Subject: Enclosed workstation for forensic DNA purification

We supply forensic laboratories. Their samples are now carried by hand between a pipetting robot and a bead purifier, and each hand-over has to be witnessed. We want one enclosed benchtop machine that does both: a four-channel liquid handling workstation with a magnetic bead processor. We expect to sell 150 a year.

Each channel handles 0.5 to 1000 microlitres with our conductive 1000 microlitre tips, which have a locking groove in the collar. All four must reach neighbouring wells, 9 mm apart, at once. The deck holds 48 sample tubes (15 x 100 mm, labels read automatically), a tray of 36 reagent vials, two frames of 96 tips, two deep-well plates, an amplification plate, a 60 ml trough, and tip and liquid waste. Plates follow ANSI/SLAS. The machine must move a full deep-well plate (0.3 kg) itself, then heat it and collect beads from all 96 wells together, using our existing 96-rod magnet head and combs.

It stands in a bench bay 1500 mm wide and 800 mm deep. Open or shut, nothing may overhang the bench or rise more than 1550 mm above it. The bench carries 170 kg. Four people lift the machine into place, and each hand hold must take 720 N. Mains is 100 to 240 V through an IEC C14 inlet, 600 W at most.

Operators want to watch the run. Opening the front must cut the drives, and we will test to IEC 61010-1. A spilt trough must not reach the electrics.

Build cost should stay under 25,000 euros. Our builder is a sheet-metal and machining shop. It has no moulding presses, and we won't fund injection moulds. Two fitters assemble each machine without a crane, so no module may exceed 30 kg.

**Design reasoning**

**Two machines in one bay**

The bay sets the plan. The pipetting arm has to serve everything on the deck and also hand plates to the bead processor. If the processor stood beside the housing, a plate would have to leave the enclosure. I sink it into the left end of the deck instead, so one arm travel covers both.

The tips run from x = -357 to 493, measured from the machine's middle. That is 850 mm. The farthest well on the processor's loading side lies at -348.5, and the waste bin's middle is at 500. Across the machine each channel travels 380 mm. At their top the tips end 374 mm above the bench, 14 mm over the tallest labware, the capped vials at 360. A 180 mm lift takes them down to 194, below the tube floors at 206.

A magnet head standing over the loading place would block the arm. A shuttle could carry the plate under it, but then nothing can be loaded while a plate is worked on. I choose a turntable with two nests at 100 mm radius: one under the arm, one under the magnets. A plate's far corner swings at 156 mm, so a 161 mm table radius covers it.

**Four tips at 9 mm**

Four channels in one row would each have to be under 9 mm thick, and a useful gearmotor is 16 mm across. So I face them in two rows and interleave the tips. Neighbours in a row are then 18 mm apart, and each milled aluminium cassette can be 17.5 mm thick, with 0.5 mm between. Each row has a beam with two 12 mm miniature rails, one for each of its cassettes, and a shared rack. A 428 mm rail less a 45.4 mm carriage leaves 382.6 mm for the 380 mm travel. The price is that channels can't pass each other, so the controller must move them together.

The pump is a piston in a reamed stainless bore. A 6 mm bore moves 28.3 microlitres per millimetre, so its 45 mm stroke gives 1270. A 5 mm bore would need 51 mm for 1000 microlitres. An 8 mm bore shortens the stroke, but 0.5 microlitre becomes 0.010 mm of travel instead of 0.018. With a 1 mm lead screw, that is about 6 degrees of turn, which an encoder can resolve. The nut is preloaded so that reversing loses nothing.

A tip pushed on to a cone would load the lift at every pick-up. I use the groove: a small motor squeezes an O-ring, which swells into it, and a sprung sleeve pushes the tip off afterwards. The lift then carries mainly weight.

The main drives, each against its need:

- **Arm.** 60 N on a 9.55 mm pulley radius is 0.57 N m. The motor is rated 1.2. With an arm of about 13 kg that is 4.6 m/s² before friction.
- **Spread.** 0.07 N m on a 4 mm pinion radius gives 17.5 N. Gripping a plate takes 8 N.
- **Lift.** 0.046 N m on a 5 mm lead is 58 N before friction, about 32 N after. The moving part and its share of a plate weigh under 9 N.
- **Turntable.** 0.42 N m through 5:1 gives 2.1 N m, against 1 N m wanted.
- **Comb and magnets.** 40 N on an 8 mm lead at half efficiency asks 0.10 N m. These screw motors push 90 N.

Two channels pick up rubber-faced paddles to carry plates. A 0.3 kg plate weighs 2.9 N and two pads press with 8 N each, so the friction coefficient has to exceed only about 0.18 at rest, and 0.20 at the arm's 4.6 m/s².

**A frame without welding or moulds**

A welded frame would need its rail seats machined after welding. I use extruded 30 x 50 posts and two deep beams on a 6 mm aluminium base plate, sawn, drilled and bolted through screw ports. A beam's section is about 2.6 million mm⁴. Half the arm's weight, 64 N, at the middle of 1194 mm bends it about 0.012 mm. The 15 mm arm rails hang under the beams. They are 1050 long: 850 of travel, 191 over a pair of carriages and 9 to spare.

The end panels decide the money question. At 300 a year, injection moulds are ruled out by the brief. I vacuum form them in ABS over one tool, because the left panel is the right one turned round. Most other covers are laser-cut and folded, or bent hot over simple forms. Small visible shapes such as the processor's lips are printed in resin.

**A door that stays over the bench**

A door hinged at its top would swing 758 mm out over the aisle. Mine slides straight up by 438 mm on two 15 mm miniature rails, which spends headroom that the bay has. Two 55 N gas springs give 110 N against roughly 118 N of door, and their friction holds the difference. The pane is acrylic, floating between foam tapes so that it can grow.

Two contacts in the door switch feed a safety relay, which cuts three 24 V drive rails. Board logic and the channels' encoders stay alive, so the channels keep their places; arm and processor go back to their home switches. A solenoid bolt locks the door during a run.

A latching stop button on the sill's front opens the same relay, because the door is locked during a run and the mains switch is behind the machine. Spills run off there, so its front is sealed to IP65. Its 30 mm head stays 11 mm below the shut door, where the usual 40 mm would leave 6. Twisted free, it starts nothing: the controller waits for a new order.

**Liquid above, mains below**

The supply, arm driver and main board lie under the deck. A foam seal surrounds the deck and stands 4 mm proud on three sides, so a spill is held or runs off at the front. Bulkheads bedded in sealant close the electrics' left and front. An acetal tray under the loading nest holds about 80 ml, more than the trough.

The arm's cable climbs inside the rear right post, crosses under the roof and runs through an energy chain of 33 mm bend radius. Flat leads feed the channels. Each lift has a rolling foil loop.

**Building and reaching it**

The electrics are screwed to the open base plate from above. The processor goes in as one unit on four ears. Beams, arm, sill and door guides follow, then the deck slides in from the back. Back, roof, door and end panels close the machine. For service, the back and six deck screws come out and the deck slides off the electrics. The machine must be drawn away from a wall for that, the price of a clean front. The bay leaves only about 102 mm behind it and the deck is 516 mm deep, so on the bench its front feet would pass the edge. Four people must instead lift it on to a service table that carries 170 kg and is open behind. Whether the laboratories can provide both is still to be asked of the buyer.

**Against the brief**

- Width: met, 1324 mm of 1500 over the end bosses.
- Depth: met, about 698 mm of 800 from door grip to end panels, leaving room for plugs.
- Height, door open: met, 1378 mm of 1550.
- Mass: to be weighed. I estimate 135 kg, and a sum over the pieces could reach 150.
- Hand holds: ledge and screws met by calculation, base plate not yet shown. 720 N at 14 mm on a ledge 5 mm thick, over a hand's 100 mm, is 24 MPa, and even 6063-T6 yields only at about 170. The M6 screws, 15 mm inside the base plate's edge, share about 720 N of pull. The plate's bending between the posts must be worked out before release.
- Volume: 1000 microlitres met by the stroke's 1270. Dispensing 0.5 is to be tested by weighing.
- Wells at 9 mm and deck contents: met. Six carriers take 8 tubes each, four rear nests the tips and deep-well plates, and the rest has its own places.
- ANSI/SLAS: met, as nests of 128.26 x 85.98 mm just take the standard's largest foot.
- Label reading: to be tested. A reader faces each tube as its carrier slides in.
- Plate transfer, bead collection and heating: to be tested.
- View and mains: met, with a clear field just over 1 m wide in the door, a C14 inlet and a supply for 100 to 240 V.
- Power: met. The loads add up to about 18 A at 24 V, or 430 W before the supply's losses. Even at 80% efficiency that is 540 W of the 600 allowed.
- Door cut-off and IEC 61010-1: to be tested. The mains switch at the rear cuts everything, but in the bay it is out of reach. The stop button on the sill therefore cuts the drives, and the installation sheet demands a mains socket that an operator can reach from the front. The way there, round the machine's right end, is about 1 m, and the lead in the box is 2 m long.
- Spill: to be tested.
- Modules under 30 kg: to be weighed. The processor, the heaviest, is estimated at 24 kg.
- Cost: not costed. Quotes have to be added up against the 25,000 euros first. The shared panel tool, sawn extrusions, folded sheet and bought rails and motors serve it.

Two weak spots remain. The labware sensor is fixed to the arm and checks only the rear row, so the front row needs a second one. The lift's motor bridge carries 1.3 A at the motor's peak, and its temperature has to be measured.

design.py (build123d, millimetres) builds the pieces and their assembly, and ends with product, the parts list, where each made piece names the folder of its shop programs. Part 1 of 7:

FILE: design.py
"""Four-channel liquid handling workstation with a magnetic bead processor, its door raised and its arm parked.

Housing, door and deck pieces are drawn about the middle of the machine, arm pieces about the row of tips, channel pieces
about the tip's axis and processor pieces about the turntable's axis, all with z from the bench. Round pieces stand on z = 0.
"""
import math
from functools import cache
from typing import NamedTuple

from build123d import *


RIGHT, LEFT, BACK, FRONT, UP, DOWN = (1, 0, 0), (-1, 0, 0), (0, 1, 0), (0, -1, 0), (0, 0, 1), (0, 0, -1)
BOTH = (-1, 1)
CUT = Mode.SUBTRACT
HOME, TURNED = Location(), Rot(0, 0, 180)


def grid(first, second):
    return [(a, b) for a in first for b in second]


def row(count, pitch, middle=0):
    return [middle + (k - (count - 1) / 2) * pitch for k in range(count)]


def about(middle, *offsets):
    return [middle + side * offset for offset in offsets for side in BOTH]


# Metric screws
PITCH = {2: 0.4, 2.5: 0.45, 3: 0.5, 4: 0.7, 5: 0.8, 6: 1, 8: 1.25, 12: 1.75, 16: 2}
CLEAR = {2: 2.4, 2.5: 2.9, 3: 3.4, 4: 4.5, 5: 5.5, 6: 6.6, 8: 9}
CAP_HEAD = {2: 3.8, 2.5: 4.5, 3: 5.5, 4: 7, 5: 8.5, 6: 10, 8: 13}
COUNTERBORE = {2: 4.4, 3: 6.5, 4: 8.2}
HEX_KEY = {2: 1.5, 2.5: 2, 3: 2.5, 4: 3, 5: 4, 6: 5, 8: 6}
CLINCH = {3: (4.2, 6.3, 1.5), 4: (5.4, 7.9, 2)}  # shank, body and height of a self-clinching nut
PRESS = 0.03  # twice the scatter of a reamed hole and a ground pin together
SLIP, LEAD_IN, ROD_LEAD_IN = 0.03, 0.3, 0.2  # the play of a dowel in the piece that it locates, and the chamfers of a small seat and a ground rod
DOWEL_FLOAT = 0.5  # each way, of the second of two dowels in its slot
CAP, BUTTON, SUNK, GRUB = "ISO4762", "ISO7380", "ISO10642", "ISO4026"

class Rail(NamedTuple):
    """A profile rail and its carriage, by the catalogue."""
    width: float
    height: float
    pitch: float
    m: float
    sink: float
    top: float
    gap: float
    wide: float
    long: float
    along: float
    across: float
    deep: float

    def holes(self, length):
        return row(int((length - 12) // self.pitch) + 1, self.pitch)

    def bolts(self):
        return grid(about(0, self.along / 2), about(0, self.across / 2))


class Stepper(NamedTuple):
    """A NEMA stepper, by the catalogue."""
    side: float
    length: float
    square: float
    pilot: float
    m: float
    shaft: float

    def bolts(self):
        return grid(about(0, self.square / 2), about(0, self.square / 2))


RAIL_15 = Rail(15, 15, 60, 4, 5.3, 28, 4.3, 34, 61.4, 26, 26, 5)
MINI_15 = Rail(15, 10, 40, 3, 4.5, 16, 4, 32, 42, 20, 25, 4)
MINI_12 = Rail(12, 8, 25, 3, 4.5, 13, 3, 27, 34.7, 15, 20, 3.5)
MINI_12_LONG = MINI_12._replace(long=45.4, along=20)
MINI_7 = Rail(7, 4.8, 15, 2, 2.3, 8, 1.5, 17, 22.5, 8, 12, 2.5)
NEMA_23, NEMA_17, NEMA_17_SCREW = Stepper(56.4, 72, 47.14, 38.1, 4, 8), Stepper(42.3, 40, 31, 22, 3, 5), Stepper(42.3, 40, 31, 22, 3, 8)
BUFFER_D, BUFFER_H, BUFFER_STUD = 16, 8, 10
SWITCH_L, STANDOFF_H, BOARD_T, BUSH_D = 16, 8, 1.6, 22

# Frame: extruded posts, beams and ties on a base plate
HALF_X, HALF_Y = 627, 282
PLINTH_Z, BASE_Z, BASE_T, DECK_Z, DECK_T, BEAM_Z, TOP_Z = 30, 92, 6, 180, 10, 804, 912
FLOOR_Z = BASE_Z + BASE_T
POST_W, POST_D, POST_WALL, PORT_W, PORT_D = 30, 50, 4, 7.5, 17.5  # section and screw ports
POST_X, POST_Y, FRAME_X, FRAME_Y = HALF_X - POST_W / 2, HALF_Y - POST_D / 2, HALF_X - POST_W, HALF_Y - POST_D
TIE_Z = TOP_Z - POST_D / 2
BEAM_WALL, BEAM_PORTS, BEAM_BAND = 4.5, (822, 896), (815, 869)
HARNESS_Z = (155, 856)  # where the harness enters and leaves the rear right post
RAIL_COVER_X, RAIL_COVER_Z, RAIL_COVER_T = 520, (794, BEAM_BAND[0]), 1.5
FEET = [*grid(about(0, 558), about(0, 228)), (30, -205), (30, 205)]
PILLARS = grid((-270, 150, 580), about(0, 200))

# Plinth
SHEET_T, BEND_R = 2, 4  # outside radius
PLINTH_Y, PLINTH_X, PAN_X, LIP_W = 258, (-585, 600), (-505, 520), 22
BAY_X, BAY_Y, BAY_NOTCHES = (-585, -255), -281, (-483, -345)

# Sill and light bar
SILL_X, SILL_Y, SILL_BACK, SILL_T = 624, -338, -236, 4
SILL = [(SILL_BACK, DECK_Z), (SILL_Y, DECK_Z, 8), (SILL_Y, 120, 36), (-304, 96)]
RIBS, RIB_T = (-590, -185, 170, 515, 590), 10
BEZEL_X, BEZEL_Z, BEZEL_T, BEZEL_RIM = (-212, 548), (102, 172), 14, 17
LIGHT_Z, LIGHT_T, LIGHT_FLOOR, LIGHT_BOARD = (118, 157), 3, 2, (310, 22)
LIGHT_MID, LIGHT_GAP = (sum(BEZEL_X) / 2, sum(LIGHT_Z) / 2), 30
LIGHT_LEAD = (LIGHT_MID[0] - 9, SILL_Y, LIGHT_MID[1] + 8)
CAP_X, LIP_X = -472, (-519, -228)
SILL_LEADS, SILL_BUSH = [(-570, -250), (570, -250), (549, -302)], 8  # holes for the leads of home switch, lock and door switch
STOP_BUTTON_AT, STOP_BUTTON_D, STOP_BUTTON_L = (-342, SILL_Y, 156), 22, 40  # on the sill's flat, between cap and light bar

# End panels, roof and back
END_X, LEDGE_X, FACE_X, END_T = 628, 648, 654, 3.8
END = [(290, BASE_Z, 50), (329, 340, 1500), (287, 916, 45), (-287, 916, 45), (-329, 340, 1500), (-290, BASE_Z, 50)]
END_RECESS = [(174, 235, 35), (186, 360, 500), (166, 770, 25), (-166, 770, 25), (-186, 360, 500), (-174, 235, 35)]
END_WINDOW = [(153, 274, 12), (166, 370, 400), (151, 754, 14), (-151, 754, 14), (-166, 370, 400), (-153, 274, 12)]
TRIM_T, WINDOW_T = 4, 3
END_GRIP, GRIP_CROWN, GRIP_RISE = [(32, 119, 14), (218, 119, 14), (196, 159, 20), (44, 159, 20)], [(46, 122, 3), (206, 122, 3), (200, 135, 5), (52, 135, 5)], 8
GRIP_BRACKET_L, GRIP_BRACKET_T, GRIP_BEAD, HAND_Y = 450, 6.5, (12, 7), 160
END_COVER_Z = 680
END_SWAGES, SWAGE_T = [[(-235, 858, 6), (235, 858, 6), (235, 878, 6), (-235, 878, 6)], [(-213, 117, 6), (21, 117, 6), (15, 137, 6), (-207, 137, 6)]], 0.8
BACK_WINDOW = [(-488, 312, 25), (560, 305, 25), (560, 800, 25), (-538, 800, 25), (-538, 700, 300)]
FAN_X, INLET_X, NETWORK_X, VENTS_X, SOCKET_Z = 230, 470, 90, -90, 134

# Door, in its raised place
DOOR_TRAVEL, DOOR_Z, DOOR_TOP, DOOR_X, CHEEK_T = 438, 620, 1378, 625, 12
DOOR = [(-222, DOOR_TOP), (-305, DOOR_TOP, 38), (-345, 1020, 10000), (-368, 695, 80), (-346, DOOR_Z)]
FRAME_T, PANE_T, BORDER_T, CHEEK_R, LUG_T = 4, 4, 1.5, 6, 6
SKIN_X, SKIN_GAP = DOOR_X - CHEEK_T, 0.7
DOOR_GROOVE, DOOR_TONGUE, TONGUE_TOP, GROOVE_PLAY, TAPE_T, TAPE_W = 7, 5.5, 1297, 0.6, 1.1, 19
PANE_UNDER = FRAME_T + TAPE_T
BORDER_UNDER = PANE_UNDER + PANE_T + TAPE_T
PANE_PAD_X, PANE_PAD_W, PANE_PAD_Z, BEAD_AT, BEAD = 357, 40, (688, 706), 17, (8, 2.5)
STILE_X, GRIP_X, CLEAR_X, CLEAR_Z = (543, 570), (-449, 393), (503, 538), (712, 1248)
SPINE_X, SPINE_Y, SPINE_T, SPINE_Z = 556, -301, 8, (626, 1227)
DOOR_RAIL_X, DOOR_RAIL_L, HANGER_Z, HANGER_HALF, HANGER_T = 580, 600, 714, 46, 3
DOOR_RAIL_Z = SPINE_Z[1] - DOOR_RAIL_L / 2
STRUT_X, STRUT_Y, STRUT_Z, STRUT_D, STRUT_L, STRUT_ROD = 535, -292, 215, 18, 520, 8
COVER_Y, COVER_T, COVER_TOP, LINER_T = -309, 3, 640, 3
LOCK_X, LOCK_THROW, DOOR_SWITCH_Z = 563, 8, 575
DOOR_STOP_X, DOOR_STOP_Y, DOOR_STOP_Z, DOOR_STOP_D, DOOR_STOP_H = 605, -292, HANGER_Z + 12, 15, 15
DOOR_BLOCK, STRIKER = (25, 12, 46), (15, 12, 32)
DOOR_BLOCK_Z, STRIKER_Z = DOOR_STOP_Z + DOOR_BLOCK[2] / 2, DOOR_STOP_Z - DOOR_STOP_H - STRIKER[2] / 2
STAY_X, STAY_Z, STAY_FLANGE = (546, 554), (556, 700), (532, 5)

# Arm and its belt drive
ARM_X, ARM_TRAVEL, ARM_HALF, ARM_Y, ARM_T, WALL_T = 493, 850, 95, 215, 8, 3
ARM = Pos(ARM_X, 0, 0)
RAIL_X, RAIL_L, CARRIAGE_HALF = 70, 1050, 65
BRIDGE_Z = BEAM_Z - RAIL_15.top
ARM_TOP, ARM_LOW, ARM_SKIRT = BRIDGE_Z - ARM_T, 470, 417
WING_X, WING_Z, WING_D, HATCH_X, HATCH_TOP, HATCH_T = -276, 439, 17, -44, 606, 1.5
COVER_FACE = -ARM_Y - ARM_T - SHEET_T
BELT_X, BELT_Y, BELT_Z, BELT_W, BELT_PITCH, BELT_TEETH = (-520, 560), 214, 858, 15, 3, 20
BELT_R = BELT_PITCH * BELT_TEETH / math.tau
BELT_BACK, BELT_BODY, BELT_SQUEEZE = BELT_Z - BELT_R - BELT_PITCH / 4, 3 * BELT_PITCH / 8, 0.2  # the lower run between its teeth
HAT_Y, HAT_T, IDLER_T = 198, 3, 6
HARNESS_X, HARNESS_TOP, TRAY_X, TRAY_Z = 446, 886, (-500, 60), 822  # the harness crosses to the front beyond the mast's travel
TRAY_W, CHAIN_Y, CHAIN_R, CHAIN_D = 25, -216, 33, 8
CHAIN_Z = about(TRAY_Z + 6 + CHAIN_R, CHAIN_R)
MAST_Y, MAST_TOP = (-185, -160), CHAIN_Z[1] + 12
MAST_LEADS = [(-ARM_HALF, CHAIN_Y, CHAIN_Z[1]), (-ARM_HALF, sum(MAST_Y) / 2, CHAIN_Z[0])]
CLIP_H, CROSSING_X, MOTOR_LEAD_Y = 6, HARNESS_X + 4, 132  # from a clip's foot to its lead
ROOF_LEAD_Z, BEAM_LEAD_Y = TOP_Z - CLIP_H, CLIP_H - FRAME_Y
SENSOR_X, SENSOR_Y, SENSOR_D, SENSOR_Z = ARM_HALF + WALL_T + 14, 70, 26, (424, 519, 648)
SENSOR_BLOCK_Z, SENSOR_HOOD = SENSOR_Z[2] + SHEET_T, (32, 290, 112)
ARM_BOARD, ARM_BOARD_AT = (116, 84), (-158, 543)
ARM_BOARD_SCREWS_AT = [(-209, 527), (-153, 575), (-106, 527)]

# Channel, about its tip's axis: x toward the other row of cassettes, y along the row
CHANNEL_PITCH, SPREAD, LIFT, STROKE, SQUEEZE = 9, 380, 180, 45, 1.5
CHANNEL_Y = row(4, CHANNEL_PITCH)
CHANNELS = [ARM * Pos(0, y, 0) * Rot(0, 0, 180 * (k % 2)) for k, y in enumerate(CHANNEL_Y)]
HALF_T, TONGUE = 17.5 / 2, 4.25
MODULE, Y_TEETH, BACKLASH, PINION_W, PINION_BORE, PINION_FLAT = 0.5, 16, 0.05, 5, 3.04, 1.02
TOOTH, Y_PINION_R = math.pi * MODULE, MODULE * Y_TEETH / 2
SPREAD_SEAT, SPREAD_BEAM_Z, SPREAD_RAIL_L, SEAT_PLAY = -87, (508, 583), 428, 0.2
SADDLES = {"low": (14, 537), "high": (-5, 567)}  # the middle of the carriage, along the row and in height; two cassettes of one side have a rail each
SADDLE_OF = ["low", "high", "high", "low"]
SADDLE_X, SADDLE_T, WEB = SPREAD_SEAT + MINI_12_LONG.top, 5, 3
RACK_W, RACK_L, RACK_Z = 8, 428, 512
RACK_LINE = SPREAD_SEAT + RACK_W - MODULE
MOTOR_D, MOTOR_Z, MOTOR_BOLT, MOTOR_PILOT, MOTOR_PLATE_T = 16, 508, 5, 6, 3
Y_MOTOR_X, Y_MOTOR_L, Z_MOTOR_X, Z_MOTOR_L, Z_SCREW_D, Z_LEAD = RACK_LINE + Y_PINION_R, 42, -51, 62, 5, 5
CASSETTE_X, CASSETTE_Z, RELIEF_X, RELIEF_Z, GUIDE_TOP = (SADDLE_X + SADDLE_T + 0.5, -45), MOTOR_Z + MOTOR_PLATE_T, -57.5, 521, 581
TOWER_X, TOWER_Z, TOP_ARM_Z, MOTOR_PLATE_PINS = (-93, -60), (586, 600), (787, 795), [(-61.5, y) for y in about(0, 5.5)]
MOTOR_PLATE_DOWELS = [(x, y, MOTOR_Z) for x, y in MOTOR_PLATE_PINS]
HEAD_Z, TOP_BLOCK_Z, HOME_MAGNET, SCREW_BUSH = (504, 520), (762, 774), (3, 768), (3, 6, 6)
Z_SEAT, Z_CARRIAGES, Z_RAIL_Z, Z_RAIL_L = CASSETTE_X[1] + MINI_7.top, (535, 569), 642, 238
Z_SPINE_X, Z_SPINE_HALF, Z_SPINE_Z = (Z_SEAT - 0.5, Z_SEAT + 7.5), 8, (HEAD_Z[1] - 2, TOP_BLOCK_Z[0] + 2)
BLOCK_END, LIFT_NUT_D, SMALL_PIN, SMALL_PIN_SEAT = -5, 12, 2.5, 2.48
PISTON_D, PISTON_ROD, PISTON_Z, PISTON_L, PUMP_X, PUMP_MOTOR_D, NUT_Z = 6, 3, 526, 10, -15, 13, (694, 704)
PUMP_SCREW_D, PUMP_SCREW_L, PUMP_LEAD, PUMP_NUT_D, PUMP_NUT_STEM = 6, 78, 1, 14, 10
CLAMP_X, CLAMP_MOTOR_D, YOKE_Z, PORT_X, AIR_Z = -22, 10, (496, 502), -11, 511.5
NUT_GUIDE, YOKE_PIN, HOME_PIN, LEVEL_LEAD = (-25, 4), (-11, 5.2), (-24.5, -3.5), (-27, -6.3)
COUPLING_Z, TUBE_D, TUBE_BORE, SLEEVE_D, SLEEVE_BORE, RING_GAP, RING_W = 460, 2.5, 1.3, 4, 2.6, 1, 1.66
TUBE_SEAT = TUBE_D - 0.02  # all that the thin tube bears; retaining compound seals and locks its seat in the coupling sleeve
TUBE_NOSE, BUSH_PILOT = 0.9, (2.35, 0.55)  # the tube's taper stands in the end of the bush's bore, which the reamer leaves
TUBE_BUSH, YOKE_BUSH, BUSH_FLOOR, BUSH_GRIP, TAG_T = (5, 5.5), (5.5, 7.5), 0.8, 0.05, 0.3
RING_Z = COUPLING_Z + 4 + RING_GAP / 2
GROOVE_Z, GROOVE_W, GROOVE_FLOOR, GROOVE_TO_STOP = RING_Z - 0.35, 1.1, 0.5, 2.1  # the tip's groove lies below the ring, which so draws the tip up on to its stop
TIP_STOP, TIP_TOP, TIP_L, EJECTOR_L = GROOVE_Z + GROOVE_TO_STOP, 469, 95, 16
CYLINDER_L, BORE_FLOOR, SEAL_SEAT, TAG_Z = 62, 5, (5.6, 1.4), YOKE_Z[0] - BUSH_FLOOR - TAG_T
SPRING_D, SPRING_WIRE, SPRING_L = 5.8, 0.35, TAG_Z - TIP_TOP - EJECTOR_L
CHANNEL_BOARD, CHANNEL_BOARD_Z, CHANNEL_BOARD_HOLES, LEAD_X = (32, 160), 695, [(0, -75), (0, -2), (0, 75)], -67.3
BOARD_RELIEF, BOARD_BOSS = 2, 6
# Two Hall switches stand upright at the board's edges and face along x, as their magnets do: 17 mT from the lift's magnet and 12 from the spread's strip, where they need 7
HALL_X, HALL_H = 14.5, 5.5
CHANNEL_HOMES = {"spread": (HALL_X, 0), "lift": (-HALL_X, HOME_MAGNET[1] - CHANNEL_BOARD_Z)}
# The head's foil hangs in a loop from a guide on the cassette to a mast on the top block, and rolls down by half the lift
FOIL_Y, FOIL_R, FOIL_GUIDE_T, FOIL_MAST_T = (3, HALF_T), 8.25, 1, 1.5
FOIL_X, FOIL_Z = about(CASSETTE_X[1] + 2.5 + FOIL_R, FOIL_R), (TOP_ARM_Z[0] + 1, TOP_ARM_Z[0] + 3 + LIFT / 2)

# Processor, about the turntable's axis
PROCESSOR_X, PROCESSOR_Y = -417, -26
PROCESSOR = Pos(PROCESSOR_X, PROCESSOR_Y, 0)
SHELL_BACK, SHELL_TOP, SHELL_HALF, SHELL_CHEEK, SHELL_T, SHELL_R = -222, 492, 178, 10, 4, 8
SHELL_LEAN, CHIN_X, CHIN_Z, MOUTH_Z, APRON_X = 31.4, 106, 205, 325, 92
CHASSIS_HALF = SHELL_HALF - SHELL_CHEEK
BED_Z, SHELF_Z, SHELF_T = FLOOR_Z + 10, 205, 8
PLATE_L, PLATE_W, PLATE_H, WELL_PITCH, NEST_PLAY = 127.76, 85.48, 44, 9, 0.25  # ANSI/SLAS 1 and 4 microplate
WELLS = grid(row(8, WELL_PITCH), row(12, WELL_PITCH))
NEST_LEAD_IN, NEST_RELIEF, WELL_V, HEATER_OVERRUN = 1.5, 6, (1, 4.9), 1  # a well ends in a cone of 90 degrees, clear of the plane of the skirt
NEST_R, TABLE_R, TABLE_Z, NEST_Z = 100, 161, (254, 266), 262
TABLE_TEETH, TABLE_MOTOR_TEETH, TABLE_MOTOR_Y, TABLE_BELT_Z, HUB_TOP = 100, 20, 75.7, 184, 240
HUB_SEAT = 27.98  # N7 for the bearings 6001
COLUMN_X, COLUMN_HALF, LIFT_RAIL_Y, LIFT_RAIL_Z, LIFT_RAIL_L, LIFT_SCREW = -210, 45, 20, 367, 190, (-190, 62)
SLIDER_X = COLUMN_X + MINI_12.top
HEAD_LIFT, COMB_POSE, HEATER_LIFT, LEAD, HEATER_LEAD = 120, 60, 25, 8, 2
COMB_Z, COMB_T, MAGNET_Z, MAGNET_T, SLIDER_H = 311 + COMB_POSE, 6, 333 + HEAD_LIFT, 8, 30
COMB_SLOT, COMB_DIP, KEEPER_T, TABLE_OVERRUN = 4, 3, 8, 1  # the comb's flange is 2 thick; the frame dips to take it up
COMB_SPRING_X, COMB_SPRING_W, COMB_SPRING_T, COMB_EAR_Y = -134, 8, 0.4, (91, 110)
SLIDER_PINS, KEEPER_PINS = [(11, y) for y in about(0, 5.5)], [(-158, -31), (-95, -71)]
COMB_DOWELS, MAGNET_DOWELS = [[(SLIDER_X + x, side * LIFT_RAIL_Y + y, z) for x, y in SLIDER_PINS] for side, z in zip(BOTH, (COMB_Z, MAGNET_Z))]
KEEPER_DOWELS, SLIDER_SLOT_H, KEEPER_SLOT_H = [(x, y, COMB_Z + COMB_T) for x, y in KEEPER_PINS], 4.5, 6.5
TABLE_FLAG, HEATER_SCREW, HEATER_Z, HEATER_RODS = (-32, -32), (-NEST_R, -66), 210, [(-NEST_R, -28), (-NEST_R, 42)]
HEATER_ROD, BALL_BUSH, BALL_BUSH_FLANGE = (8, 90), (15, 45), (32, 21, 5, 24)  # the flange's length, width, thickness and holes
BED_EARS, EAR_W, SHELF_NOSE, SWITCH_LEADS = grid((-110, -10), about(0, SHELL_HALF + 9)), 18, 94, (-200, 0)
LIFT_SWITCH, DRIP_TRAY, DRIP_WELL, DRIP_PINS = (10, 21, 3.5), (34, 140, 70, 10), (56, 3, 2), [(45, y) for y in about(0, 50)]
CHASSIS_LEAD = (-120, CHASSIS_HALF, 150)  # supply and data
PROCESSOR_BOARD, PROCESSOR_BOARD_AT = (110, 120), (-40, 60)
PROCESSOR_BOARD_HOLES = grid(about(0, 50), about(0, 55))

# Deck and what stands on it
DECK_X, LABWARE_Y, SEAL_T, SEAL_RISE = -305, -195, 1.5, 4
BULKHEAD_X, BULKHEAD_Y, BULKHEAD_T, BULKHEAD_BUSH = DECK_X - 1, -213, 6, 16  # their faces toward the electrics
SILL_ROOM = 2  # between the sill's rear edge and the left bulkhead, filled by its sealant
LEFT_LEAD, FRONT_LEADS = (BULKHEAD_X, 185, 150), {"home": (10, BULKHEAD_Y, 152), "light": (120, BULKHEAD_Y, 146), "door": (552, BULKHEAD_Y, 152)}
BATTENS, BATTEN = row(3, 310, 100), (170, 15, 10)
CARRIER_X, CARRIER_Y, CARRIER, TUBE_PITCH, TUBE_H, TUBE_FLOOR = row(6, 25, -143), -68, (24, 200, 97), 23, 100, 26
CARRIER_KEYS, CARRIER_WINDOW, CARRIER_RIBS = (-68, 5, 85), (32, 82), (18, 43, 77)
CARRIER_WINDOW_X, CARRIER_WINDOW_Y, CARRIER_WINDOW_R = -1, about(0, CARRIER[1] / 2 - 9), 6.5
TUBE_Y = row(8, TUBE_PITCH)
TUBE_PLACES = [*grid([0], range(4, 8)), *grid(range(1, 6), range(5))]  # carrier and bore
TUBES = [(CARRIER_X[k], CARRIER_Y + TUBE_Y[n], DECK_Z + TUBE_FLOOR) for k, n in TUBE_PLACES]
STAND_X, STAND, STAND_TOP = 37, (150, 110), 258
STAND_Y, VIAL_Y = LABWARE_Y + STAND[1] / 2, LABWARE_Y + 45
VIAL_PITCH, VIAL_H = 16.5, 72
VIAL_FOOT = [(-65, -30, 4), (65, -30, 4), (65, 20, 4), (55, 30, 4), (-65, 30, 4)]  # one corner is cut, so that the tray goes in one way only
BENCH, BENCHES, BENCH_TOP = (200, 146), [(-160, 126), (41, 126)], 290  # the two rear pedestals, with two nests each
NEST_PITCH, NEST_T, NEST_WINDOW = 100, 10, (36, 54)  # tips hang through the window
HOLDER_X, HOLDER, HOLDER_TOP = (231, 282), (50, 150), 250
HOLDER_Y, TROUGH_X = LABWARE_Y + HOLDER[1] / 2, 5.5
CRADLE_X, CRADLE_Z, CRADLE_NEST_X, CRADLE_FLOOR = (114, 234), (280, 319), 177.5, 291
BOTTLE_AT, BOTTLE_D, BOTTLE_Z = (369, -160), 84, (219, 339)
PARK_AT, PARK_TOP, PADDLE, PADDLE_SOCKET = (250, 10), 316, (30, 12, 28), (8, 10)
PADDLE_X, PARK_PINS = about(PARK_AT[0], 21), about(0, 10)
SOCKET_BORES, SOCKET_GROOVE = (5.3, 5.7, 6.1), about(PADDLE_SOCKET[1] + GROOVE_Z - TIP_TOP, GROOVE_W / 2)
BIN_AT, BIN, BIN_TOP, BIN_T = (500, 30), (130, 220), 292, 1.5
ROD_AT, ROD_TOP = (566, 222), 408
READER_AT, READER, READER_TURN, READER_GLAND = (-240, -116), (30, 24, 70), -40, (-262, -80, DECK_Z)
READER_PLACE = Pos(*READER_AT, DECK_Z) * Rot(0, 0, READER_TURN)

# Electrics under the deck
SUPPLY, SUPPLY_AT, DRIVER, DRIVER_AT = (225, 124, 41), (410, 100), (118, 76, 34), (400, -80)
SUPPLY_PLATE_T, SUPPLY_RIM = 4, 12
SUPPLY_Z = FLOOR_Z + SUPPLY_PLATE_T
LOCK_WASHER_T, EARTH_TAG_T, EARTH_NUT_H = 0.5, 1, 3.2
RELAY, RELAY_AT = (134, 99, 22.5), (215, -50)
MAIN_BOARD, MAIN_BOARD_AT = (150, 100), (30, 130)
MAIN_BOARD_HOLES = grid(about(0, 70), about(0, 45))
FAN, FAN_T, FAN_HOLES = 60, 25, 50


# ---------------------------------------------------------------- features

class Screws(NamedTuple):
    """A set of like screws. heads: where each bears; way: from head to tip; grip: what it passes before it bites; sunk: its counterbore."""
    kind: str
    m: float
    length: float
    grip: float
    way: tuple
    heads: list
    sunk: float = 0

    def nuts(self, frame=HOME, behind=0):
        return [frame * facing(Vector(head) + Vector(self.way) * (self.grip + behind), self.way) for head in self.heads]

    def places(self, *frames):
        return [frame * facing(head, -Vector(self.way)) for frame in frames or [HOME] for head in self.heads]


def facing(point, way):
    """A place at the point, with its z along the way."""
    way = Vector(way)
    return Location(Plane(point, x_dir=BACK if abs(way.X) > 0.9 else RIGHT, z_dir=way))


def inset(corners, by, closed=True):
    """Corners (a, b) or (a, b, radius), each side moved to its left; the arcs keep their centres."""
    points, moved = [Vector(c[0], c[1]) for c in corners], []
    for k, corner in enumerate(corners):
        into, onward = (points[k] - points[k - 1]).normalized(), (points[(k + 1) % len(points)] - points[k]).normalized()
        if not closed:
            into, onward = onward if k == 0 else into, into if k == len(points) - 1 else onward
        shift = Vector(-into.Y - onward.Y, into.X + onward.X) * (by / (1 + into.dot(onward)))
        radius = [r - math.copysign(1, into.cross(onward).Z) * by for r in corner[2:]]
        moved.append(((points[k] + shift).X, (points[k] + shift).Y, *radius))
    return moved


def outline(*corners):
    """A closed sketch through corners (a, b) or (a, b, radius)."""
    points, turns = [Vector(c[0], c[1]) for c in corners], []
    for k, (corner, point) in enumerate(zip(corners, points)):
        back, on = (points[k - 1] - point).normalized(), (points[(k + 1) % len(points)] - point).normalized()
        if len(corner) > 2 and corner[2] > 0:
            half = math.acos(back.dot(on)) / 2
            leg, rise = corner[2] / math.tan(half), corner[2] / math.sin(half) - corner[2]
            turns.append((point + back * leg, point + (back + on).normalized() * rise, point + on * leg))
        else:
            turns.append((point,))
    edges = []
    for turn, following in zip(turns, turns[1:] + turns[:1]):
        if len(turn) == 3:
            edges.append(Edge.make_three_point_arc(*turn))
        if (following[0] - turn[-1]).length > 1e-6:
            edges.append(Edge.make_line(turn[-1], following[0]))
    return Face(Wire(edges))


def oblong(a0, a1, b0, b1, r=0):
    return [(a0, b0, r), (a1, b0, r), (a1, b1, r), (a0, b1, r)]


def folded(corners, thickness):
    """The section of a bent sheet: one face runs through the corners, and the sheet lies to its left."""
    return [*corners, *reversed(inset(corners, thickness, closed=False))]


def slab(axis, start, end, corners, mode=Mode.ADD):
    """Extrudes an outline along an axis. Its corners are (y, z) for "x", (x, z) for "y" and (x, y) for "z"."""
    plane, way = {"x": (Plane.YZ.offset(start), RIGHT), "y": (Plane.XZ.offset(-start), BACK), "z": (Plane.XY.offset(start), UP)}[axis]
    extrude(plane * outline(*corners), amount=abs(end - start), dir=Vector(way) * math.copysign(1, end - start), mode=mode)


def block(x0, x1, y0, y1, z0, z1, mode=Mode.ADD):
    with Locations(((x0 + x1) / 2, (y0 + y1) / 2, (z0 + z1) / 2)):
        Box(abs(x1 - x0), abs(y1 - y0), abs(z1 - z0), mode=mode)


def rods(points, way, d, length, mode=Mode.ADD):
    with Locations(*[facing(point, way) for point in points]):
        Cylinder(d / 2, length, align=(Align.CENTER, Align.CENTER, Align.MIN), mode=mode)


def drill(points, way, d, depth):
    rods(points, way, d, depth, CUT)


def blind(points, way, d, depth):
    """Holes that end in the drill's point."""
    drill(points, way, d, depth)
    with Locations(*[facing(Vector(point) + Vector(way) * depth, way) for point in points]):
        Cone(d / 2, 0, 0.3 * d, align=(Align.CENTER, Align.CENTER, Align.MIN), mode=CUT)


def blind_seats(points, way, d, depth, lead_in=LEAD_IN):
    seats(points, way, d, depth, lead_in)
    blind(points, way, d, depth)


def tap(points, way, m, depth, pitch=None):
    """Tapped holes, each with its core drilled two pitches deeper."""
    pitch = pitch or PITCH[m]
    drill(points, way, m, depth)
    drill(points, way, round(m - pitch + 0.01, 1), depth + 2 * pitch)


def seats(points, way, d, depth, lead_in=LEAD_IN):
    """Holes that take a pin or a bush, each with its lead-in."""
    drill(points, way, d, depth)
    with Locations(*[facing(point, way) for point in points]):
        Cone(d / 2 + lead_in, d / 2, lead_in, align=(Align.CENTER, Align.CENTER, Align.MIN), mode=CUT)


def hole_and_slot(pins, way, d, through, deep=None):
    """Sits on two dowels: a round hole locates on the first, and a slot along their line, blind if a depth is given, lets the second set only the angle."""
    first, second = map(Vector, pins)
    drill([first], way, d, through)
    with BuildSketch(mode=Mode.PRIVATE) as slot:
        SlotOverall(d + 2 * DOWEL_FLOAT, d)
    extrude(Plane(second, x_dir=second - first, z_dir=way) * slot.face(), amount=deep or through, dir=way, mode=CUT)


def spun(*corners, mode=Mode.ADD):
    """Revolves an outline of corners (diameter, z) about z."""
    revolve(Plane.XZ * outline(*[(c[0] / 2, *c[1:]) for c in corners]), Axis.Z, mode=mode)


def clearance(*sets):
    """The holes that screws pass, with their countersinks and counterbores."""
    for s in sets:
        drill(s.heads, s.way, CLEAR[s.m], s.grip)
        if s.kind == SUNK:
            with Locations(*[facing(head, s.way) for head in s.heads]):
                Cone(1.12 * s.m, CLEAR[s.m] / 2, 1.12 * s.m - CLEAR[s.m] / 2, align=(Align.CENTER, Align.CENTER, Align.MIN), mode=CUT)
        if s.sunk:
            drill(s.heads, -Vector(s.way), COUNTERBORE[s.m], s.sunk)


def threaded(*sets, through=0):
    """The threads that screws bite in: blind, or through a wall of that thickness."""
    for s in sets:
        mouths = [Vector(head) + Vector(s.way) * s.grip for head in s.heads]
        if through:
            drill(mouths, s.way, s.m, through)
        else:
            tap(mouths, s.way, s.m, s.length - s.grip + math.ceil(3 * PITCH[s.m]) / 2)


def clinched(*sets, through=2):
    """The holes in a sheet for the clinch nuts that screws bite in."""
    for s in sets:
        drill([Vector(head) + Vector(s.way) * s.grip for head in s.heads], s.way, CLINCH[s.m][0], through)


def mirrored(piece, plane=Plane.YZ):
    with BuildPart() as part:
        add(mirror(piece, plane, mode=Mode.PRIVATE))
    return part.part


# ---------------------------------------------------------------- screws

POST_SCREWS = Screws(SUNK, 4, 20, BASE_T, UP, [(a, b, BASE_Z) for x, y in grid(about(0, POST_X), about(0, POST_Y)) for a, b in grid(about(x, PORT_W), about(y, PORT_D))])
BEAM_SCREWS = [Screws(CAP, 6, 20, POST_WALL, (-s, 0, 0), [(s * (FRAME_X + POST_WALL), y, z) for y, z in grid(about(0, POST_Y), BEAM_PORTS)]) for s in BOTH]
TIE_SCREWS = [Screws(SUNK, 4, 60, POST_D, (0, -s, 0), [(side * (POST_X + k * PORT_W), s * HALF_Y, TIE_Z + k * PORT_D) for side, k in grid(BOTH, BOTH)]) for s in BOTH]
COLUMN_SCREWS = Screws(CAP, 8, 20, BASE_T, DOWN, [(x, y, FLOOR_Z) for x, y in FEET])
PILLAR_SCREWS = Screws(SUNK, 6, 20, BASE_T, UP, [(x, y, BASE_Z) for x, y in PILLARS])
DECK_SCREWS = Screws(SUNK, 6, 20, DECK_T, DOWN, [(x, y, DECK_Z) for x, y in PILLARS])
RIB_SCREWS = Screws(SUNK, 4, 16, BASE_T, UP, [(x, y, BASE_Z) for x, y in grid((*RIBS, *about(0, STRUT_X)), (-272, -250))])
PAN_SCREWS = Screws(SUNK, 4, 10, BASE_T, DOWN, [(x, y, FLOOR_Z) for x, y in grid((-420, 60, 440), about(0, PLINTH_Y - 14))])
BAND_SCREWS = Screws(SUNK, 4, 10, BASE_T, DOWN, [(x, y, FLOOR_Z) for x, y in grid((PLINTH_X[0] + 14, PLINTH_X[1] - 14), about(0, 120))])
BAY_SCREWS = Screws(SUNK, 4, 10, BASE_T, DOWN, [(x, BAY_Y + 14, FLOOR_Z) for x in (-515, -415, -300)])
STRIP_SCREWS = Screws(SUNK, 4, 10, BASE_T, UP, [(POST_X + 3, y, BASE_Z) for y in about(0, 150)])
SILL_SCREWS = Screws(SUNK, 4, 12, SILL_T, DOWN, [(x, -260, DECK_Z) for x in RIBS[1:3]])
SILL_FACE_SCREWS = Screws(BUTTON, 4, 12, SILL_T, BACK, [(RIBS[-1], SILL_Y, 163)])
LIGHT_SCREWS = Screws(BUTTON, 4, 25, BEZEL_T + SILL_T, BACK, [(x, SILL_Y - BEZEL_T, 146) for x in (RIBS[1], RIBS[3])])
END_SCREWS = Screws(BUTTON, 4, 35, FACE_X - HALF_X, LEFT, [(FACE_X, y, z) for y, z in [*grid((-266, -247, POST_Y), [132]), *grid(about(0, POST_Y), [879]), (0, TIE_Z)]])
GRIP_BRACKET_SCREWS = Screws(SUNK, 6, 12, GRIP_BRACKET_T, UP, [(POST_X, y, BASE_Z - GRIP_BRACKET_T) for y in about(0, 60, 125, 190)])
CAP_SCREW = (CAP_X, SILL_Y - 6, 160)
ROOF_SCREWS = Screws(BUTTON, 4, 8, SHEET_T, DOWN, [(x, y, TOP_Z + SHEET_T) for x, y in grid(row(4, 360), about(0, POST_Y - 13))])
ROOF_FRONT_SCREWS = Screws(BUTTON, 3, 6, SHEET_T, BACK, [(x, -HALF_Y - SHEET_T, TOP_Z - 7) for x in (-505, -285, 70, 490)])
RAIL_COVER_SCREWS = Screws(BUTTON, 3, 6, RAIL_COVER_T, BACK, [(x, -HALF_Y - RAIL_COVER_T, BEAM_Z + 3.5) for x in (-480, -285, 70, 460)])
BACK_SCREWS = Screws(BUTTON, 4, 8, SHEET_T, FRONT, [(x, HALF_Y + SHEET_T, z) for x, z in [*grid(about(0, POST_X), row(4, 210, 480)), *grid(row(3, 400), [882])]])
BACK_FOOT_SCREWS = Screws(BUTTON, 3, 10, SHEET_T, FRONT, [(x, HALF_Y + SHEET_T, BASE_Z + BASE_T / 2) for x in row(7, 170)])
BACK_DECK_SCREWS = Screws(BUTTON, 4, 10, SHEET_T, FRONT, [(a, HALF_Y + SHEET_T, DECK_Z - DECK_T - BATTEN[2] / 2) for x in BATTENS for a in about(x, 75)])
BATTEN_SCREWS = Screws(CAP, 3, 16, BATTEN[2], UP, [(a, HALF_Y - 8, DECK_Z - DECK_T - BATTEN[2]) for x in BATTENS for a in about(x, 60)])
BULKHEAD_SCREWS = Screws(SUNK, 3, 16, BASE_T, UP, [*[(BULKHEAD_X - BULKHEAD_T / 2, y, BASE_Z) for y in row(4, 135, 10)], *[(x, BULKHEAD_Y - BULKHEAD_T / 2, BASE_Z) for x in row(5, 190, 130)]])
LINER_SCREWS = Screws(BUTTON, 4, 8, LINER_T, BACK, [(x, -HALF_Y - LINER_T, z) for x, z in grid(about(0, POST_X), (230, 590))])
COVER_SCREWS = Screws(BUTTON, 4, 8, COVER_T, BACK, [(x, COVER_Y - COVER_T, z) for x, z in grid(about(0, STRUT_X), (204, 320))])
HANGER_SCREWS = Screws(BUTTON, 4, 8, HANGER_T, BACK, [(x, -HALF_Y - HANGER_T, z) for x, z in grid(about(0, POST_X), about(2 * HANGER_Z - DOOR_BLOCK_Z, 15))])
DOOR_BLOCK_SCREWS = Screws(SUNK, 4, 20, HANGER_T + DOOR_BLOCK[1], BACK, [(x, -HALF_Y - HANGER_T - DOOR_BLOCK[1], z) for x, z in grid(about(0, POST_X), about(DOOR_BLOCK_Z, 15))])
STRIKER_SCREWS = Screws(CAP, 4, 16, SPINE_T, BACK, [(x, SPINE_Y - SPINE_T, z) for x, z in grid(about(0, DOOR_STOP_X), about(STRIKER_Z, 11))])
STAY_SCREWS = Screws(CAP, 4, 12, HANGER_T, FRONT, [(sum(STAY_X) / 2, -HALF_Y, z) for z in (STAY_Z[1] - 44, STAY_Z[1] - 8)])
DOOR_CARRIAGES = grid(about(0, DOOR_RAIL_X), about(HANGER_Z, HANGER_HALF))
DOOR_CARRIAGE_SCREWS = Screws(CAP, 3, 6, HANGER_T, FRONT, [(x + b, -HALF_Y, z + a) for x, z in DOOR_CARRIAGES for a, b in MINI_15.bolts()])
DOOR_RAIL_SCREWS = Screws(CAP, 3, 12, 5.5, FRONT, [(x, SPINE_Y + 5.5, DOOR_RAIL_Z + z) for x, z in grid(about(0, DOOR_RAIL_X), MINI_15.holes(DOOR_RAIL_L))])
CHEEK_SCREWS = [Screws(BUTTON, 4, 20, CHEEK_T, (-s, 0, 0), [(s * DOOR_X, SPINE_Y - SPINE_T / 2, z) for z in (650, 905, 1055, 1185)]) for s in BOTH]
LUG_SCREWS = Screws(CAP, 3, 12, LUG_T, DOWN, [(x, SPINE_Y - SPINE_T / 2, SPINE_Z[1] + LUG_T) for x in about(0, 562, 600)])
SILL_BUFFERS = [(x, SPINE_Y - SPINE_T / 2, DECK_Z) for x in (RIBS[0], RIBS[-1])]
DOOR_STOPS = [(x, DOOR_STOP_Y, DOOR_STOP_Z) for x in about(0, DOOR_STOP_X)]

RAIL_SCREWS = Screws(CAP, 4, 16, 9.7, UP, [(RAIL_X + x, y, BEAM_Z - 9.7) for x, y in grid(RAIL_15.holes(RAIL_L), about(0, POST_Y))])
ARM_CARRIAGES = grid(about(0, CARRIAGE_HALF), about(0, POST_Y))
CARRIAGE_SCREWS = Screws(CAP, 4, 12, ARM_T, UP, [(x + a, y + b, ARM_TOP) for x, y in ARM_CARRIAGES for a, b in RAIL_15.bolts()])
BRIDGE_SCREWS = Screws(CAP, 4, 16, ARM_T, DOWN, [(x, y, BRIDGE_Z) for x, y in grid(about(0, 30, 55), about(0, ARM_Y + ARM_T / 2))])
WALL_SCREWS = [Screws(BUTTON, 3, 10, WALL_T, (-s, 0, 0), [(s * (ARM_HALF + WALL_T), y, z) for y, z in grid(about(0, ARM_Y + ARM_T / 2), (485, 610, 735))]) for s in BOTH]
SPREAD_BEAM_X = (SPREAD_SEAT - ARM_HALF) / 2 + 0.5
SPREAD_BEAM_SCREWS = [Screws(SUNK, 3, 16, ARM_T, (0, -s, 0), [(x, s * (ARM_Y + ARM_T), z) for x, z in grid(about(0, SPREAD_BEAM_X), (531, 561))]) for s in BOTH]
SPREAD_BEAM_PINS = grid(about(0, SPREAD_BEAM_X), (516, 576))
END_PLATE_DOWELS = {end: [[(x, end * ARM_Y, z) for x, z in SPREAD_BEAM_PINS if side * x > 0] for side in BOTH] for end in BOTH}
SPREAD_RAIL_SCREWS = Screws(CAP, 3, 8, 3.5, LEFT, [(SPREAD_SEAT + 3.5, y, z) for _, z in SADDLES.values() for y in MINI_12.holes(SPREAD_RAIL_L)[::2]])
RACK_SCREWS = Screws(CAP, 3, 8, 4.5, RIGHT, [(SPREAD_SEAT - 4.5, y, RACK_Z + RACK_W / 2) for y in row(5, 95)], sunk=3.5)
ARM_COVER_SCREWS = Screws(BUTTON, 4, 8, SHEET_T, BACK, [(x, COVER_FACE, z) for x, z in grid((-31, 77), (451, 680))])
HATCH_SCREWS = Screws(BUTTON, 3, 5, HATCH_T, BACK, [(x, COVER_FACE - HATCH_T, z) for x, z in grid((WING_X + 12, HATCH_X - 8), (451, HATCH_TOP - 8))])
HATCH_PLATE_SCREWS = Screws(BUTTON, 4, 10, HATCH_T + SHEET_T, BACK, [(-70, COVER_FACE - HATCH_T, z) for z in (488, 551)])
ARM_BOARD_SCREWS = Screws(BUTTON, 3, 6, HATCH_T, BACK, [(x, COVER_FACE - HATCH_T, z) for x, z in ARM_BOARD_SCREWS_AT])
ARM_BOARD_REAR_SCREWS = Screws(BUTTON, 3, 5, BOARD_T, FRONT, [(x, COVER_FACE + 10 + BOARD_T, z) for x, z in ARM_BOARD_SCREWS_AT])
SENSOR_SCREWS = Screws(CAP, 3, 25, 22, LEFT, [(ARM_HALF + WALL_T + 22, y, SENSOR_BLOCK_Z + 12) for y in about(SENSOR_Y, 30)], sunk=6)
DOG_SCREWS = Screws(CAP, 4, 10, WALL_T, DOWN, [(x, FRAME_Y + 12, BRIDGE_Z + WALL_T) for x in about(0, 12)])
JAW_SCREWS = Screws(CAP, 3, 10, 6, DOWN, [(x, BELT_Y - 12, BELT_BACK + 6) for x in about(0, 12)])
HAT_SCREWS = Screws(CAP, 4, 8, HAT_T, BACK, [(x, FRAME_Y - HAT_T, z) for x, z in grid(about(BELT_X[0], 20), about(BELT_Z, 43))])
X_MOTOR_SCREWS = Screws(CAP, 4, 10, 5, BACK, [(BELT_X[0] + x, HAT_Y - 5, BELT_Z + z) for x, z in NEMA_23.bolts()])

IDLER_PLATE_SCREWS = Screws(CAP, 4, 12, IDLER_T, BACK, [(BELT_X[1], FRAME_Y - IDLER_T, z) for z in about(BELT_Z, 20)])
TRAY_SCREWS = Screws(BUTTON, 4, 6, SHEET_T, FRONT, [(x, SHEET_T - FRAME_Y, TRAY_Z + 32) for x in row(3, 240, sum(TRAY_X) / 2)])
STOP_X = ARM_X - ARM_TRAVEL - ARM_HALF - 1 - BUFFER_H
ARM_STOPS = [(x, -POST_Y, ARM_TOP + 2) for x in (STOP_X, FRAME_X)]
STOP_SCREWS = Screws(CAP, 4, 50, 44, UP, [(STOP_X - 12, y, BEAM_Z - 44) for y in about(-POST_Y, 13)])

SADDLE_SCREWS = {name: Screws(SUNK, 3, 8, SADDLE_T, LEFT, [(SADDLE_X + SADDLE_T, y + a, z + b) for a, b in MINI_12_LONG.bolts()]) for name, (y, z) in SADDLES.items()}
CASSETTE_SCREWS = {name: Screws(SUNK, 4, 12, HALF_T - WEB, BACK, [((CASSETTE_X[0] + RELIEF_X) / 2, -HALF_T, b) for b in about(z, 7)]) for name, (_, z) in SADDLES.items()}
MOTOR_SCREWS = Screws(CAP, 2, 6, MOTOR_PLATE_T, DOWN, [(x, y, CASSETTE_Z) for x, y in grid((Y_MOTOR_X, Z_MOTOR_X), about(0, MOTOR_BOLT))])
MOTOR_PLATE_SCREWS = Screws(CAP, 4, 10, MOTOR_PLATE_T, UP, [((Y_MOTOR_X + Z_MOTOR_X) / 2, 0, MOTOR_Z)])
Z_RAIL_SCREWS = Screws(CAP, 2, 6, 2.5, RIGHT, [(Z_SEAT - 2.5, 0, Z_RAIL_Z + z) for z in MINI_7.holes(Z_RAIL_L)[::3]])
Z_CARRIAGE_SCREWS = Screws(CAP, 2, 12, 10, RIGHT, [(CASSETTE_X[1] - 10, b, z + a) for z in Z_CARRIAGES for a, b in MINI_7.bolts()], sunk=CASSETTE_X[1] - 10 - RELIEF_X)
SPINE_FOOT_SCREWS = Screws(SUNK, 3, 20, Z_SPINE_Z[0] - HEAD_Z[0], UP, [(sum(Z_SPINE_X) / 2, y, HEAD_Z[0]) for y in about(0, 4.5)])
SPINE_TOP_SCREWS = Screws(BUTTON, 3, 20, TOP_BLOCK_Z[1] + FOIL_MAST_T - Z_SPINE_Z[1], DOWN, [(x, y, TOP_BLOCK_Z[1] + FOIL_MAST_T) for x, y, _ in SPINE_FOOT_SCREWS.heads])
FOIL_GUIDE_SCREWS = Screws(CAP, 2, 5, FOIL_GUIDE_T, DOWN, [(x, -(HALF_T + WEB) / 2, TOP_ARM_Z[1] + FOIL_GUIDE_T) for x in about(TOWER_X[1], 3)])
CHANNEL_BOARD_SCREWS = Screws(CAP, 2.5, 6, BOARD_T, FRONT, [(sum(TOWER_X) / 2, BOARD_T - WEB, CHANNEL_BOARD_Z + z) for _, z in CHANNEL_BOARD_HOLES])
PUMP_GRUBS = Screws(GRUB, 3, 3, 0, LEFT, [(PUMP_X + PUMP_MOTOR_D / 2 + 3, 0, TOP_BLOCK_Z[1] - 4)])
CLAMP_GRUBS = Screws(GRUB, 3, 3, 0, BACK, [(CLAMP_X, -CLAMP_MOTOR_D / 2 - 3, HEAD_Z[1] - 4)])

def on_face(z, proud=0):
    """Where the processor's sloping face lies at a height, as (x, z), or a place so far in front of it."""
    lean = math.radians(SHELL_LEAN)
    return CHIN_X - (z - CHIN_Z) * math.tan(lean) + proud * math.cos(lean), z + proud * math.sin(lean)


FACE_OUT = Vector(math.cos(math.radians(SHELL_LEAN)), 0, math.sin(math.radians(SHELL_LEAN)))
PROCESSOR_SCREWS = Screws(CAP, 6, 16, BED_Z - FLOOR_Z, DOWN, [(PROCESSOR_X + x, PROCESSOR_Y + y, BED_Z) for x, y in BED_EARS])
CHASSIS_SCREWS = [Screws(SUNK, 3, 10, SHEET_T, (0, -s, 0), [(x, s * CHASSIS_HALF, z) for x, z in grid((-180, -70, 50), (FLOOR_Z + 5, SHELF_Z - 4))]) for s in BOTH]
SHELL_SCREWS = [Screws(BUTTON, 3, 16, SHELL_CHEEK, (0, -s, 0), [(x, s * SHELL_HALF, z) for x, z in ((-172, 449), (45, 140))]) for s in BOTH]
APRON_SCREWS = Screws(BUTTON, 3, 10, SHELL_T, LEFT, [(APRON_X, y, BED_Z - 4) for y in row(3, 110)])
UPRIGHT_SCREWS = Screws(CAP, 4, 20, SHELF_T, UP, [(COLUMN_X - 4, y, SHELF_Z - SHELF_T) for y in about(0, 28)])
LIFT_RAIL_SCREWS = Screws(CAP, 3, 8, 3.5, LEFT, [(COLUMN_X + 3.5, y, LIFT_RAIL_Z + z) for y, z in grid(about(0, LIFT_RAIL_Y), MINI_12.holes(LIFT_RAIL_L))])
LIFT_MOTORS = [(LIFT_SCREW[0], -LIFT_SCREW[1]), LIFT_SCREW, HEATER_SCREW]
LIFT_MOTOR_SCREWS = Screws(SUNK, 3, 12, SHELF_T, DOWN, [(x + a, y + b, SHELF_Z) for x, y in LIFT_MOTORS for a, b in NEMA_17.bolts()])
TABLE_MOTOR_SCREWS = Screws(CAP, 3, 12, SHELF_T + 0.8, UP, [(a, TABLE_MOTOR_Y + b, SHELF_Z - SHELF_T - 0.8) for a, b in NEMA_17.bolts()])
HUB_SCREWS = Screws(CAP, 4, 12, 6, DOWN, [(x, y, SHELF_Z + 6) for x, y in grid(about(0, 18), about(0, 18))])
TABLE_SCREWS = Screws(SUNK, 4, 20, TABLE_Z[1] - TABLE_Z[0], DOWN, [(x, y, TABLE_Z[1]) for x, y in grid(about(0, 10), about(0, 10))])
SHIELD_SCREWS = Screws(BUTTON, 3, 8, SHEET_T, DOWN, [(23, y, TABLE_Z[1] + SHEET_T) for y in about(0, 30)])
SLIDERS = {"comb": (-LIFT_RAIL_Y, COMB_Z - SLIDER_H / 2), "magnet": (LIFT_RAIL_Y, MAGNET_Z - SLIDER_H / 2)}
SLIDER_SCREWS = Screws(CAP, 3, 25, 22, LEFT, [(22, b, a) for a, b in MINI_12.bolts()])
COMB_SCREWS = Screws(BUTTON, 4, 16, COMB_T, DOWN, [(SLIDER_X + x, -LIFT_RAIL_Y, COMB_Z + COMB_T) for x in (6, 16)])
KEEPER_SCREWS = Screws(CAP, 3, 12, KEEPER_T, DOWN, [(x, y, COMB_Z + COMB_T + KEEPER_T) for x, y in ((-147, 65), (-161, 0), (-130, -71), (-60, -71), (-52, 5))])
COMB_SPRING_SCREWS = Screws(BUTTON, 3, 6, COMB_SPRING_T, DOWN, [(COMB_SPRING_X, y, COMB_Z + COMB_T + KEEPER_T + COMB_SPRING_T) for y in (96, 104)])
MAGNET_SCREWS = Screws(BUTTON, 4, 16, MAGNET_T, DOWN, [(SLIDER_X + x, LIFT_RAIL_Y, MAGNET_Z + MAGNET_T) for x in (6, 16)])
HEAD_SCREWS = Screws(SUNK, 4, 16, MAGNET_T, DOWN, [(-NEST_R - 10, y, MAGNET_Z + MAGNET_T) for y in about(0, 35)])
NUT_SEATS = [(*LIFT_MOTORS[0], COMB_Z + COMB_T), (*LIFT_MOTORS[1], MAGNET_Z + MAGNET_T), (*HEATER_SCREW, HEATER_Z + 6)]
NUT_SCREWS = [Screws(BUTTON, 3, 8, 3.5, DOWN, [(a, y, z + 3.5) for a in about(x, 8)]) for x, y, z in NUT_SEATS]
HEATER_SCREWS = Screws(SUNK, 3, 20, 14, UP, [(x, y, HEATER_Z) for x, y in grid(about(-NEST_R, 24), about(0, 40))])
PROCESSOR_STANDOFFS = [(PROCESSOR_BOARD_AT[0] + x, PROCESSOR_BOARD_AT[1] + y, BED_Z) for x, y in PROCESSOR_BOARD_HOLES]
PROCESSOR_BOARD_SCREWS = Screws(BUTTON, 3, 6, BOARD_T, DOWN, [(x, y, z + STANDOFF_H + BOARD_T) for x, y, z in PROCESSOR_STANDOFFS])
LIFT_SWITCHES = [(COLUMN_X, y, z) for y, z in zip(about(0, COLUMN_HALF - 5), (COMB_Z - COMB_POSE + HEAD_LIFT + COMB_T / 2, MAGNET_Z + MAGNET_T / 2))]
LIFT_SWITCH_HOLES = (-6, -13)
LIFT_SWITCH_SCREWS = Screws(CAP, 2, 8, LIFT_SWITCH[2], LEFT, [(x + LIFT_SWITCH[2], y, z + a) for x, y, z in LIFT_SWITCHES for a in LIFT_SWITCH_HOLES])
BALL_BUSH_SCREWS = Screws(CAP, 3, 12, BALL_BUSH_FLANGE[2], UP, [(a, y, SHELF_Z - SHELF_T - BALL_BUSH_FLANGE[2]) for x, y in HEATER_RODS for a in about(x, BALL_BUSH_FLANGE[3] / 2)])
SHELF_SWITCHES = [(-NEST_R + 18, 8, SHELF_Z + 3), (*TABLE_FLAG, SHELF_Z + 9)]
BRACKET_Y, BRACKET_Z, NOSE_Y, HOOD_LIP_Y = (-17, 92), (417, 451), (30, 82), 118
BRACKET_SCREWS = Screws(BUTTON, 3, 10, 3 + SHELL_T, tuple(-FACE_OUT), [(on_face(438, 3)[0], y, on_face(438, 3)[1]) for y in (BRACKET_Y[0] + 14, BRACKET_Y[1] - 14)])

SUPPLY_SCREWS = Screws(SUNK, 4, 8, SUPPLY_PLATE_T, UP, [(x, y, FLOOR_Z) for x, y in grid(about(SUPPLY_AT[0], 75), about(SUPPLY_AT[1], 25))])
SUPPLY_PLATE_SCREWS = Screws(CAP, 4, 10, SUPPLY_PLATE_T, DOWN, [(x, y, SUPPLY_Z) for x, y in grid(about(SUPPLY_AT[0], 90), about(SUPPLY_AT[1], (SUPPLY[1] + SUPPLY_RIM) / 2))])
DRIVER_SCREWS = Screws(CAP, 4, 8, 3, DOWN, [(x, DRIVER_AT[1], FLOOR_Z + 3) for x in about(DRIVER_AT[0], 54)])
RELAY_SCREWS = Screws(CAP, 4, 8, 3, DOWN, [(x, RELAY_AT[1], FLOOR_Z + 3) for x in about(RELAY_AT[0], RELAY[0] / 2 - 5)])
EARTH_SCREWS = Screws(CAP, 4, 20, BASE_T, UP, [(INLET_X + 40, 205, BASE_Z)])
BACK_EARTH_SCREWS = Screws(BUTTON, 4, 12, SHEET_T, FRONT, [(INLET_X + 56, HALF_Y + SHEET_T, SOCKET_Z)])
FAN_SCREWS = Screws(BUTTON, 4, 10, SHEET_T, FRONT, [(x, HALF_Y + SHEET_T, z) for x, z in grid(about(FAN_X, FAN_HOLES / 2), about(SOCKET_Z, FAN_HOLES / 2))])
MAIN_STANDOFFS = [(MAIN_BOARD_AT[0] + x, MAIN_BOARD_AT[1] + y, FLOOR_Z) for x, y in MAIN_BOARD_HOLES]
MAIN_BOARD_SCREWS = Screws(BUTTON, 3, 6, BOARD_T, DOWN, [(x, y, z + STANDOFF_H + BOARD_T) for x, y, z in MAIN_STANDOFFS])
CARRIER_PINS = [(x, CARRIER_Y + y, DECK_Z) for x, y in grid(CARRIER_X, CARRIER_KEYS)]
STAND_SCREWS = Screws(BUTTON, 4, 10, SHEET_T, DOWN, [(x, STAND_Y + STAND[1] / 2 + 11, DECK_Z + SHEET_T) for x in about(STAND_X, 55)])
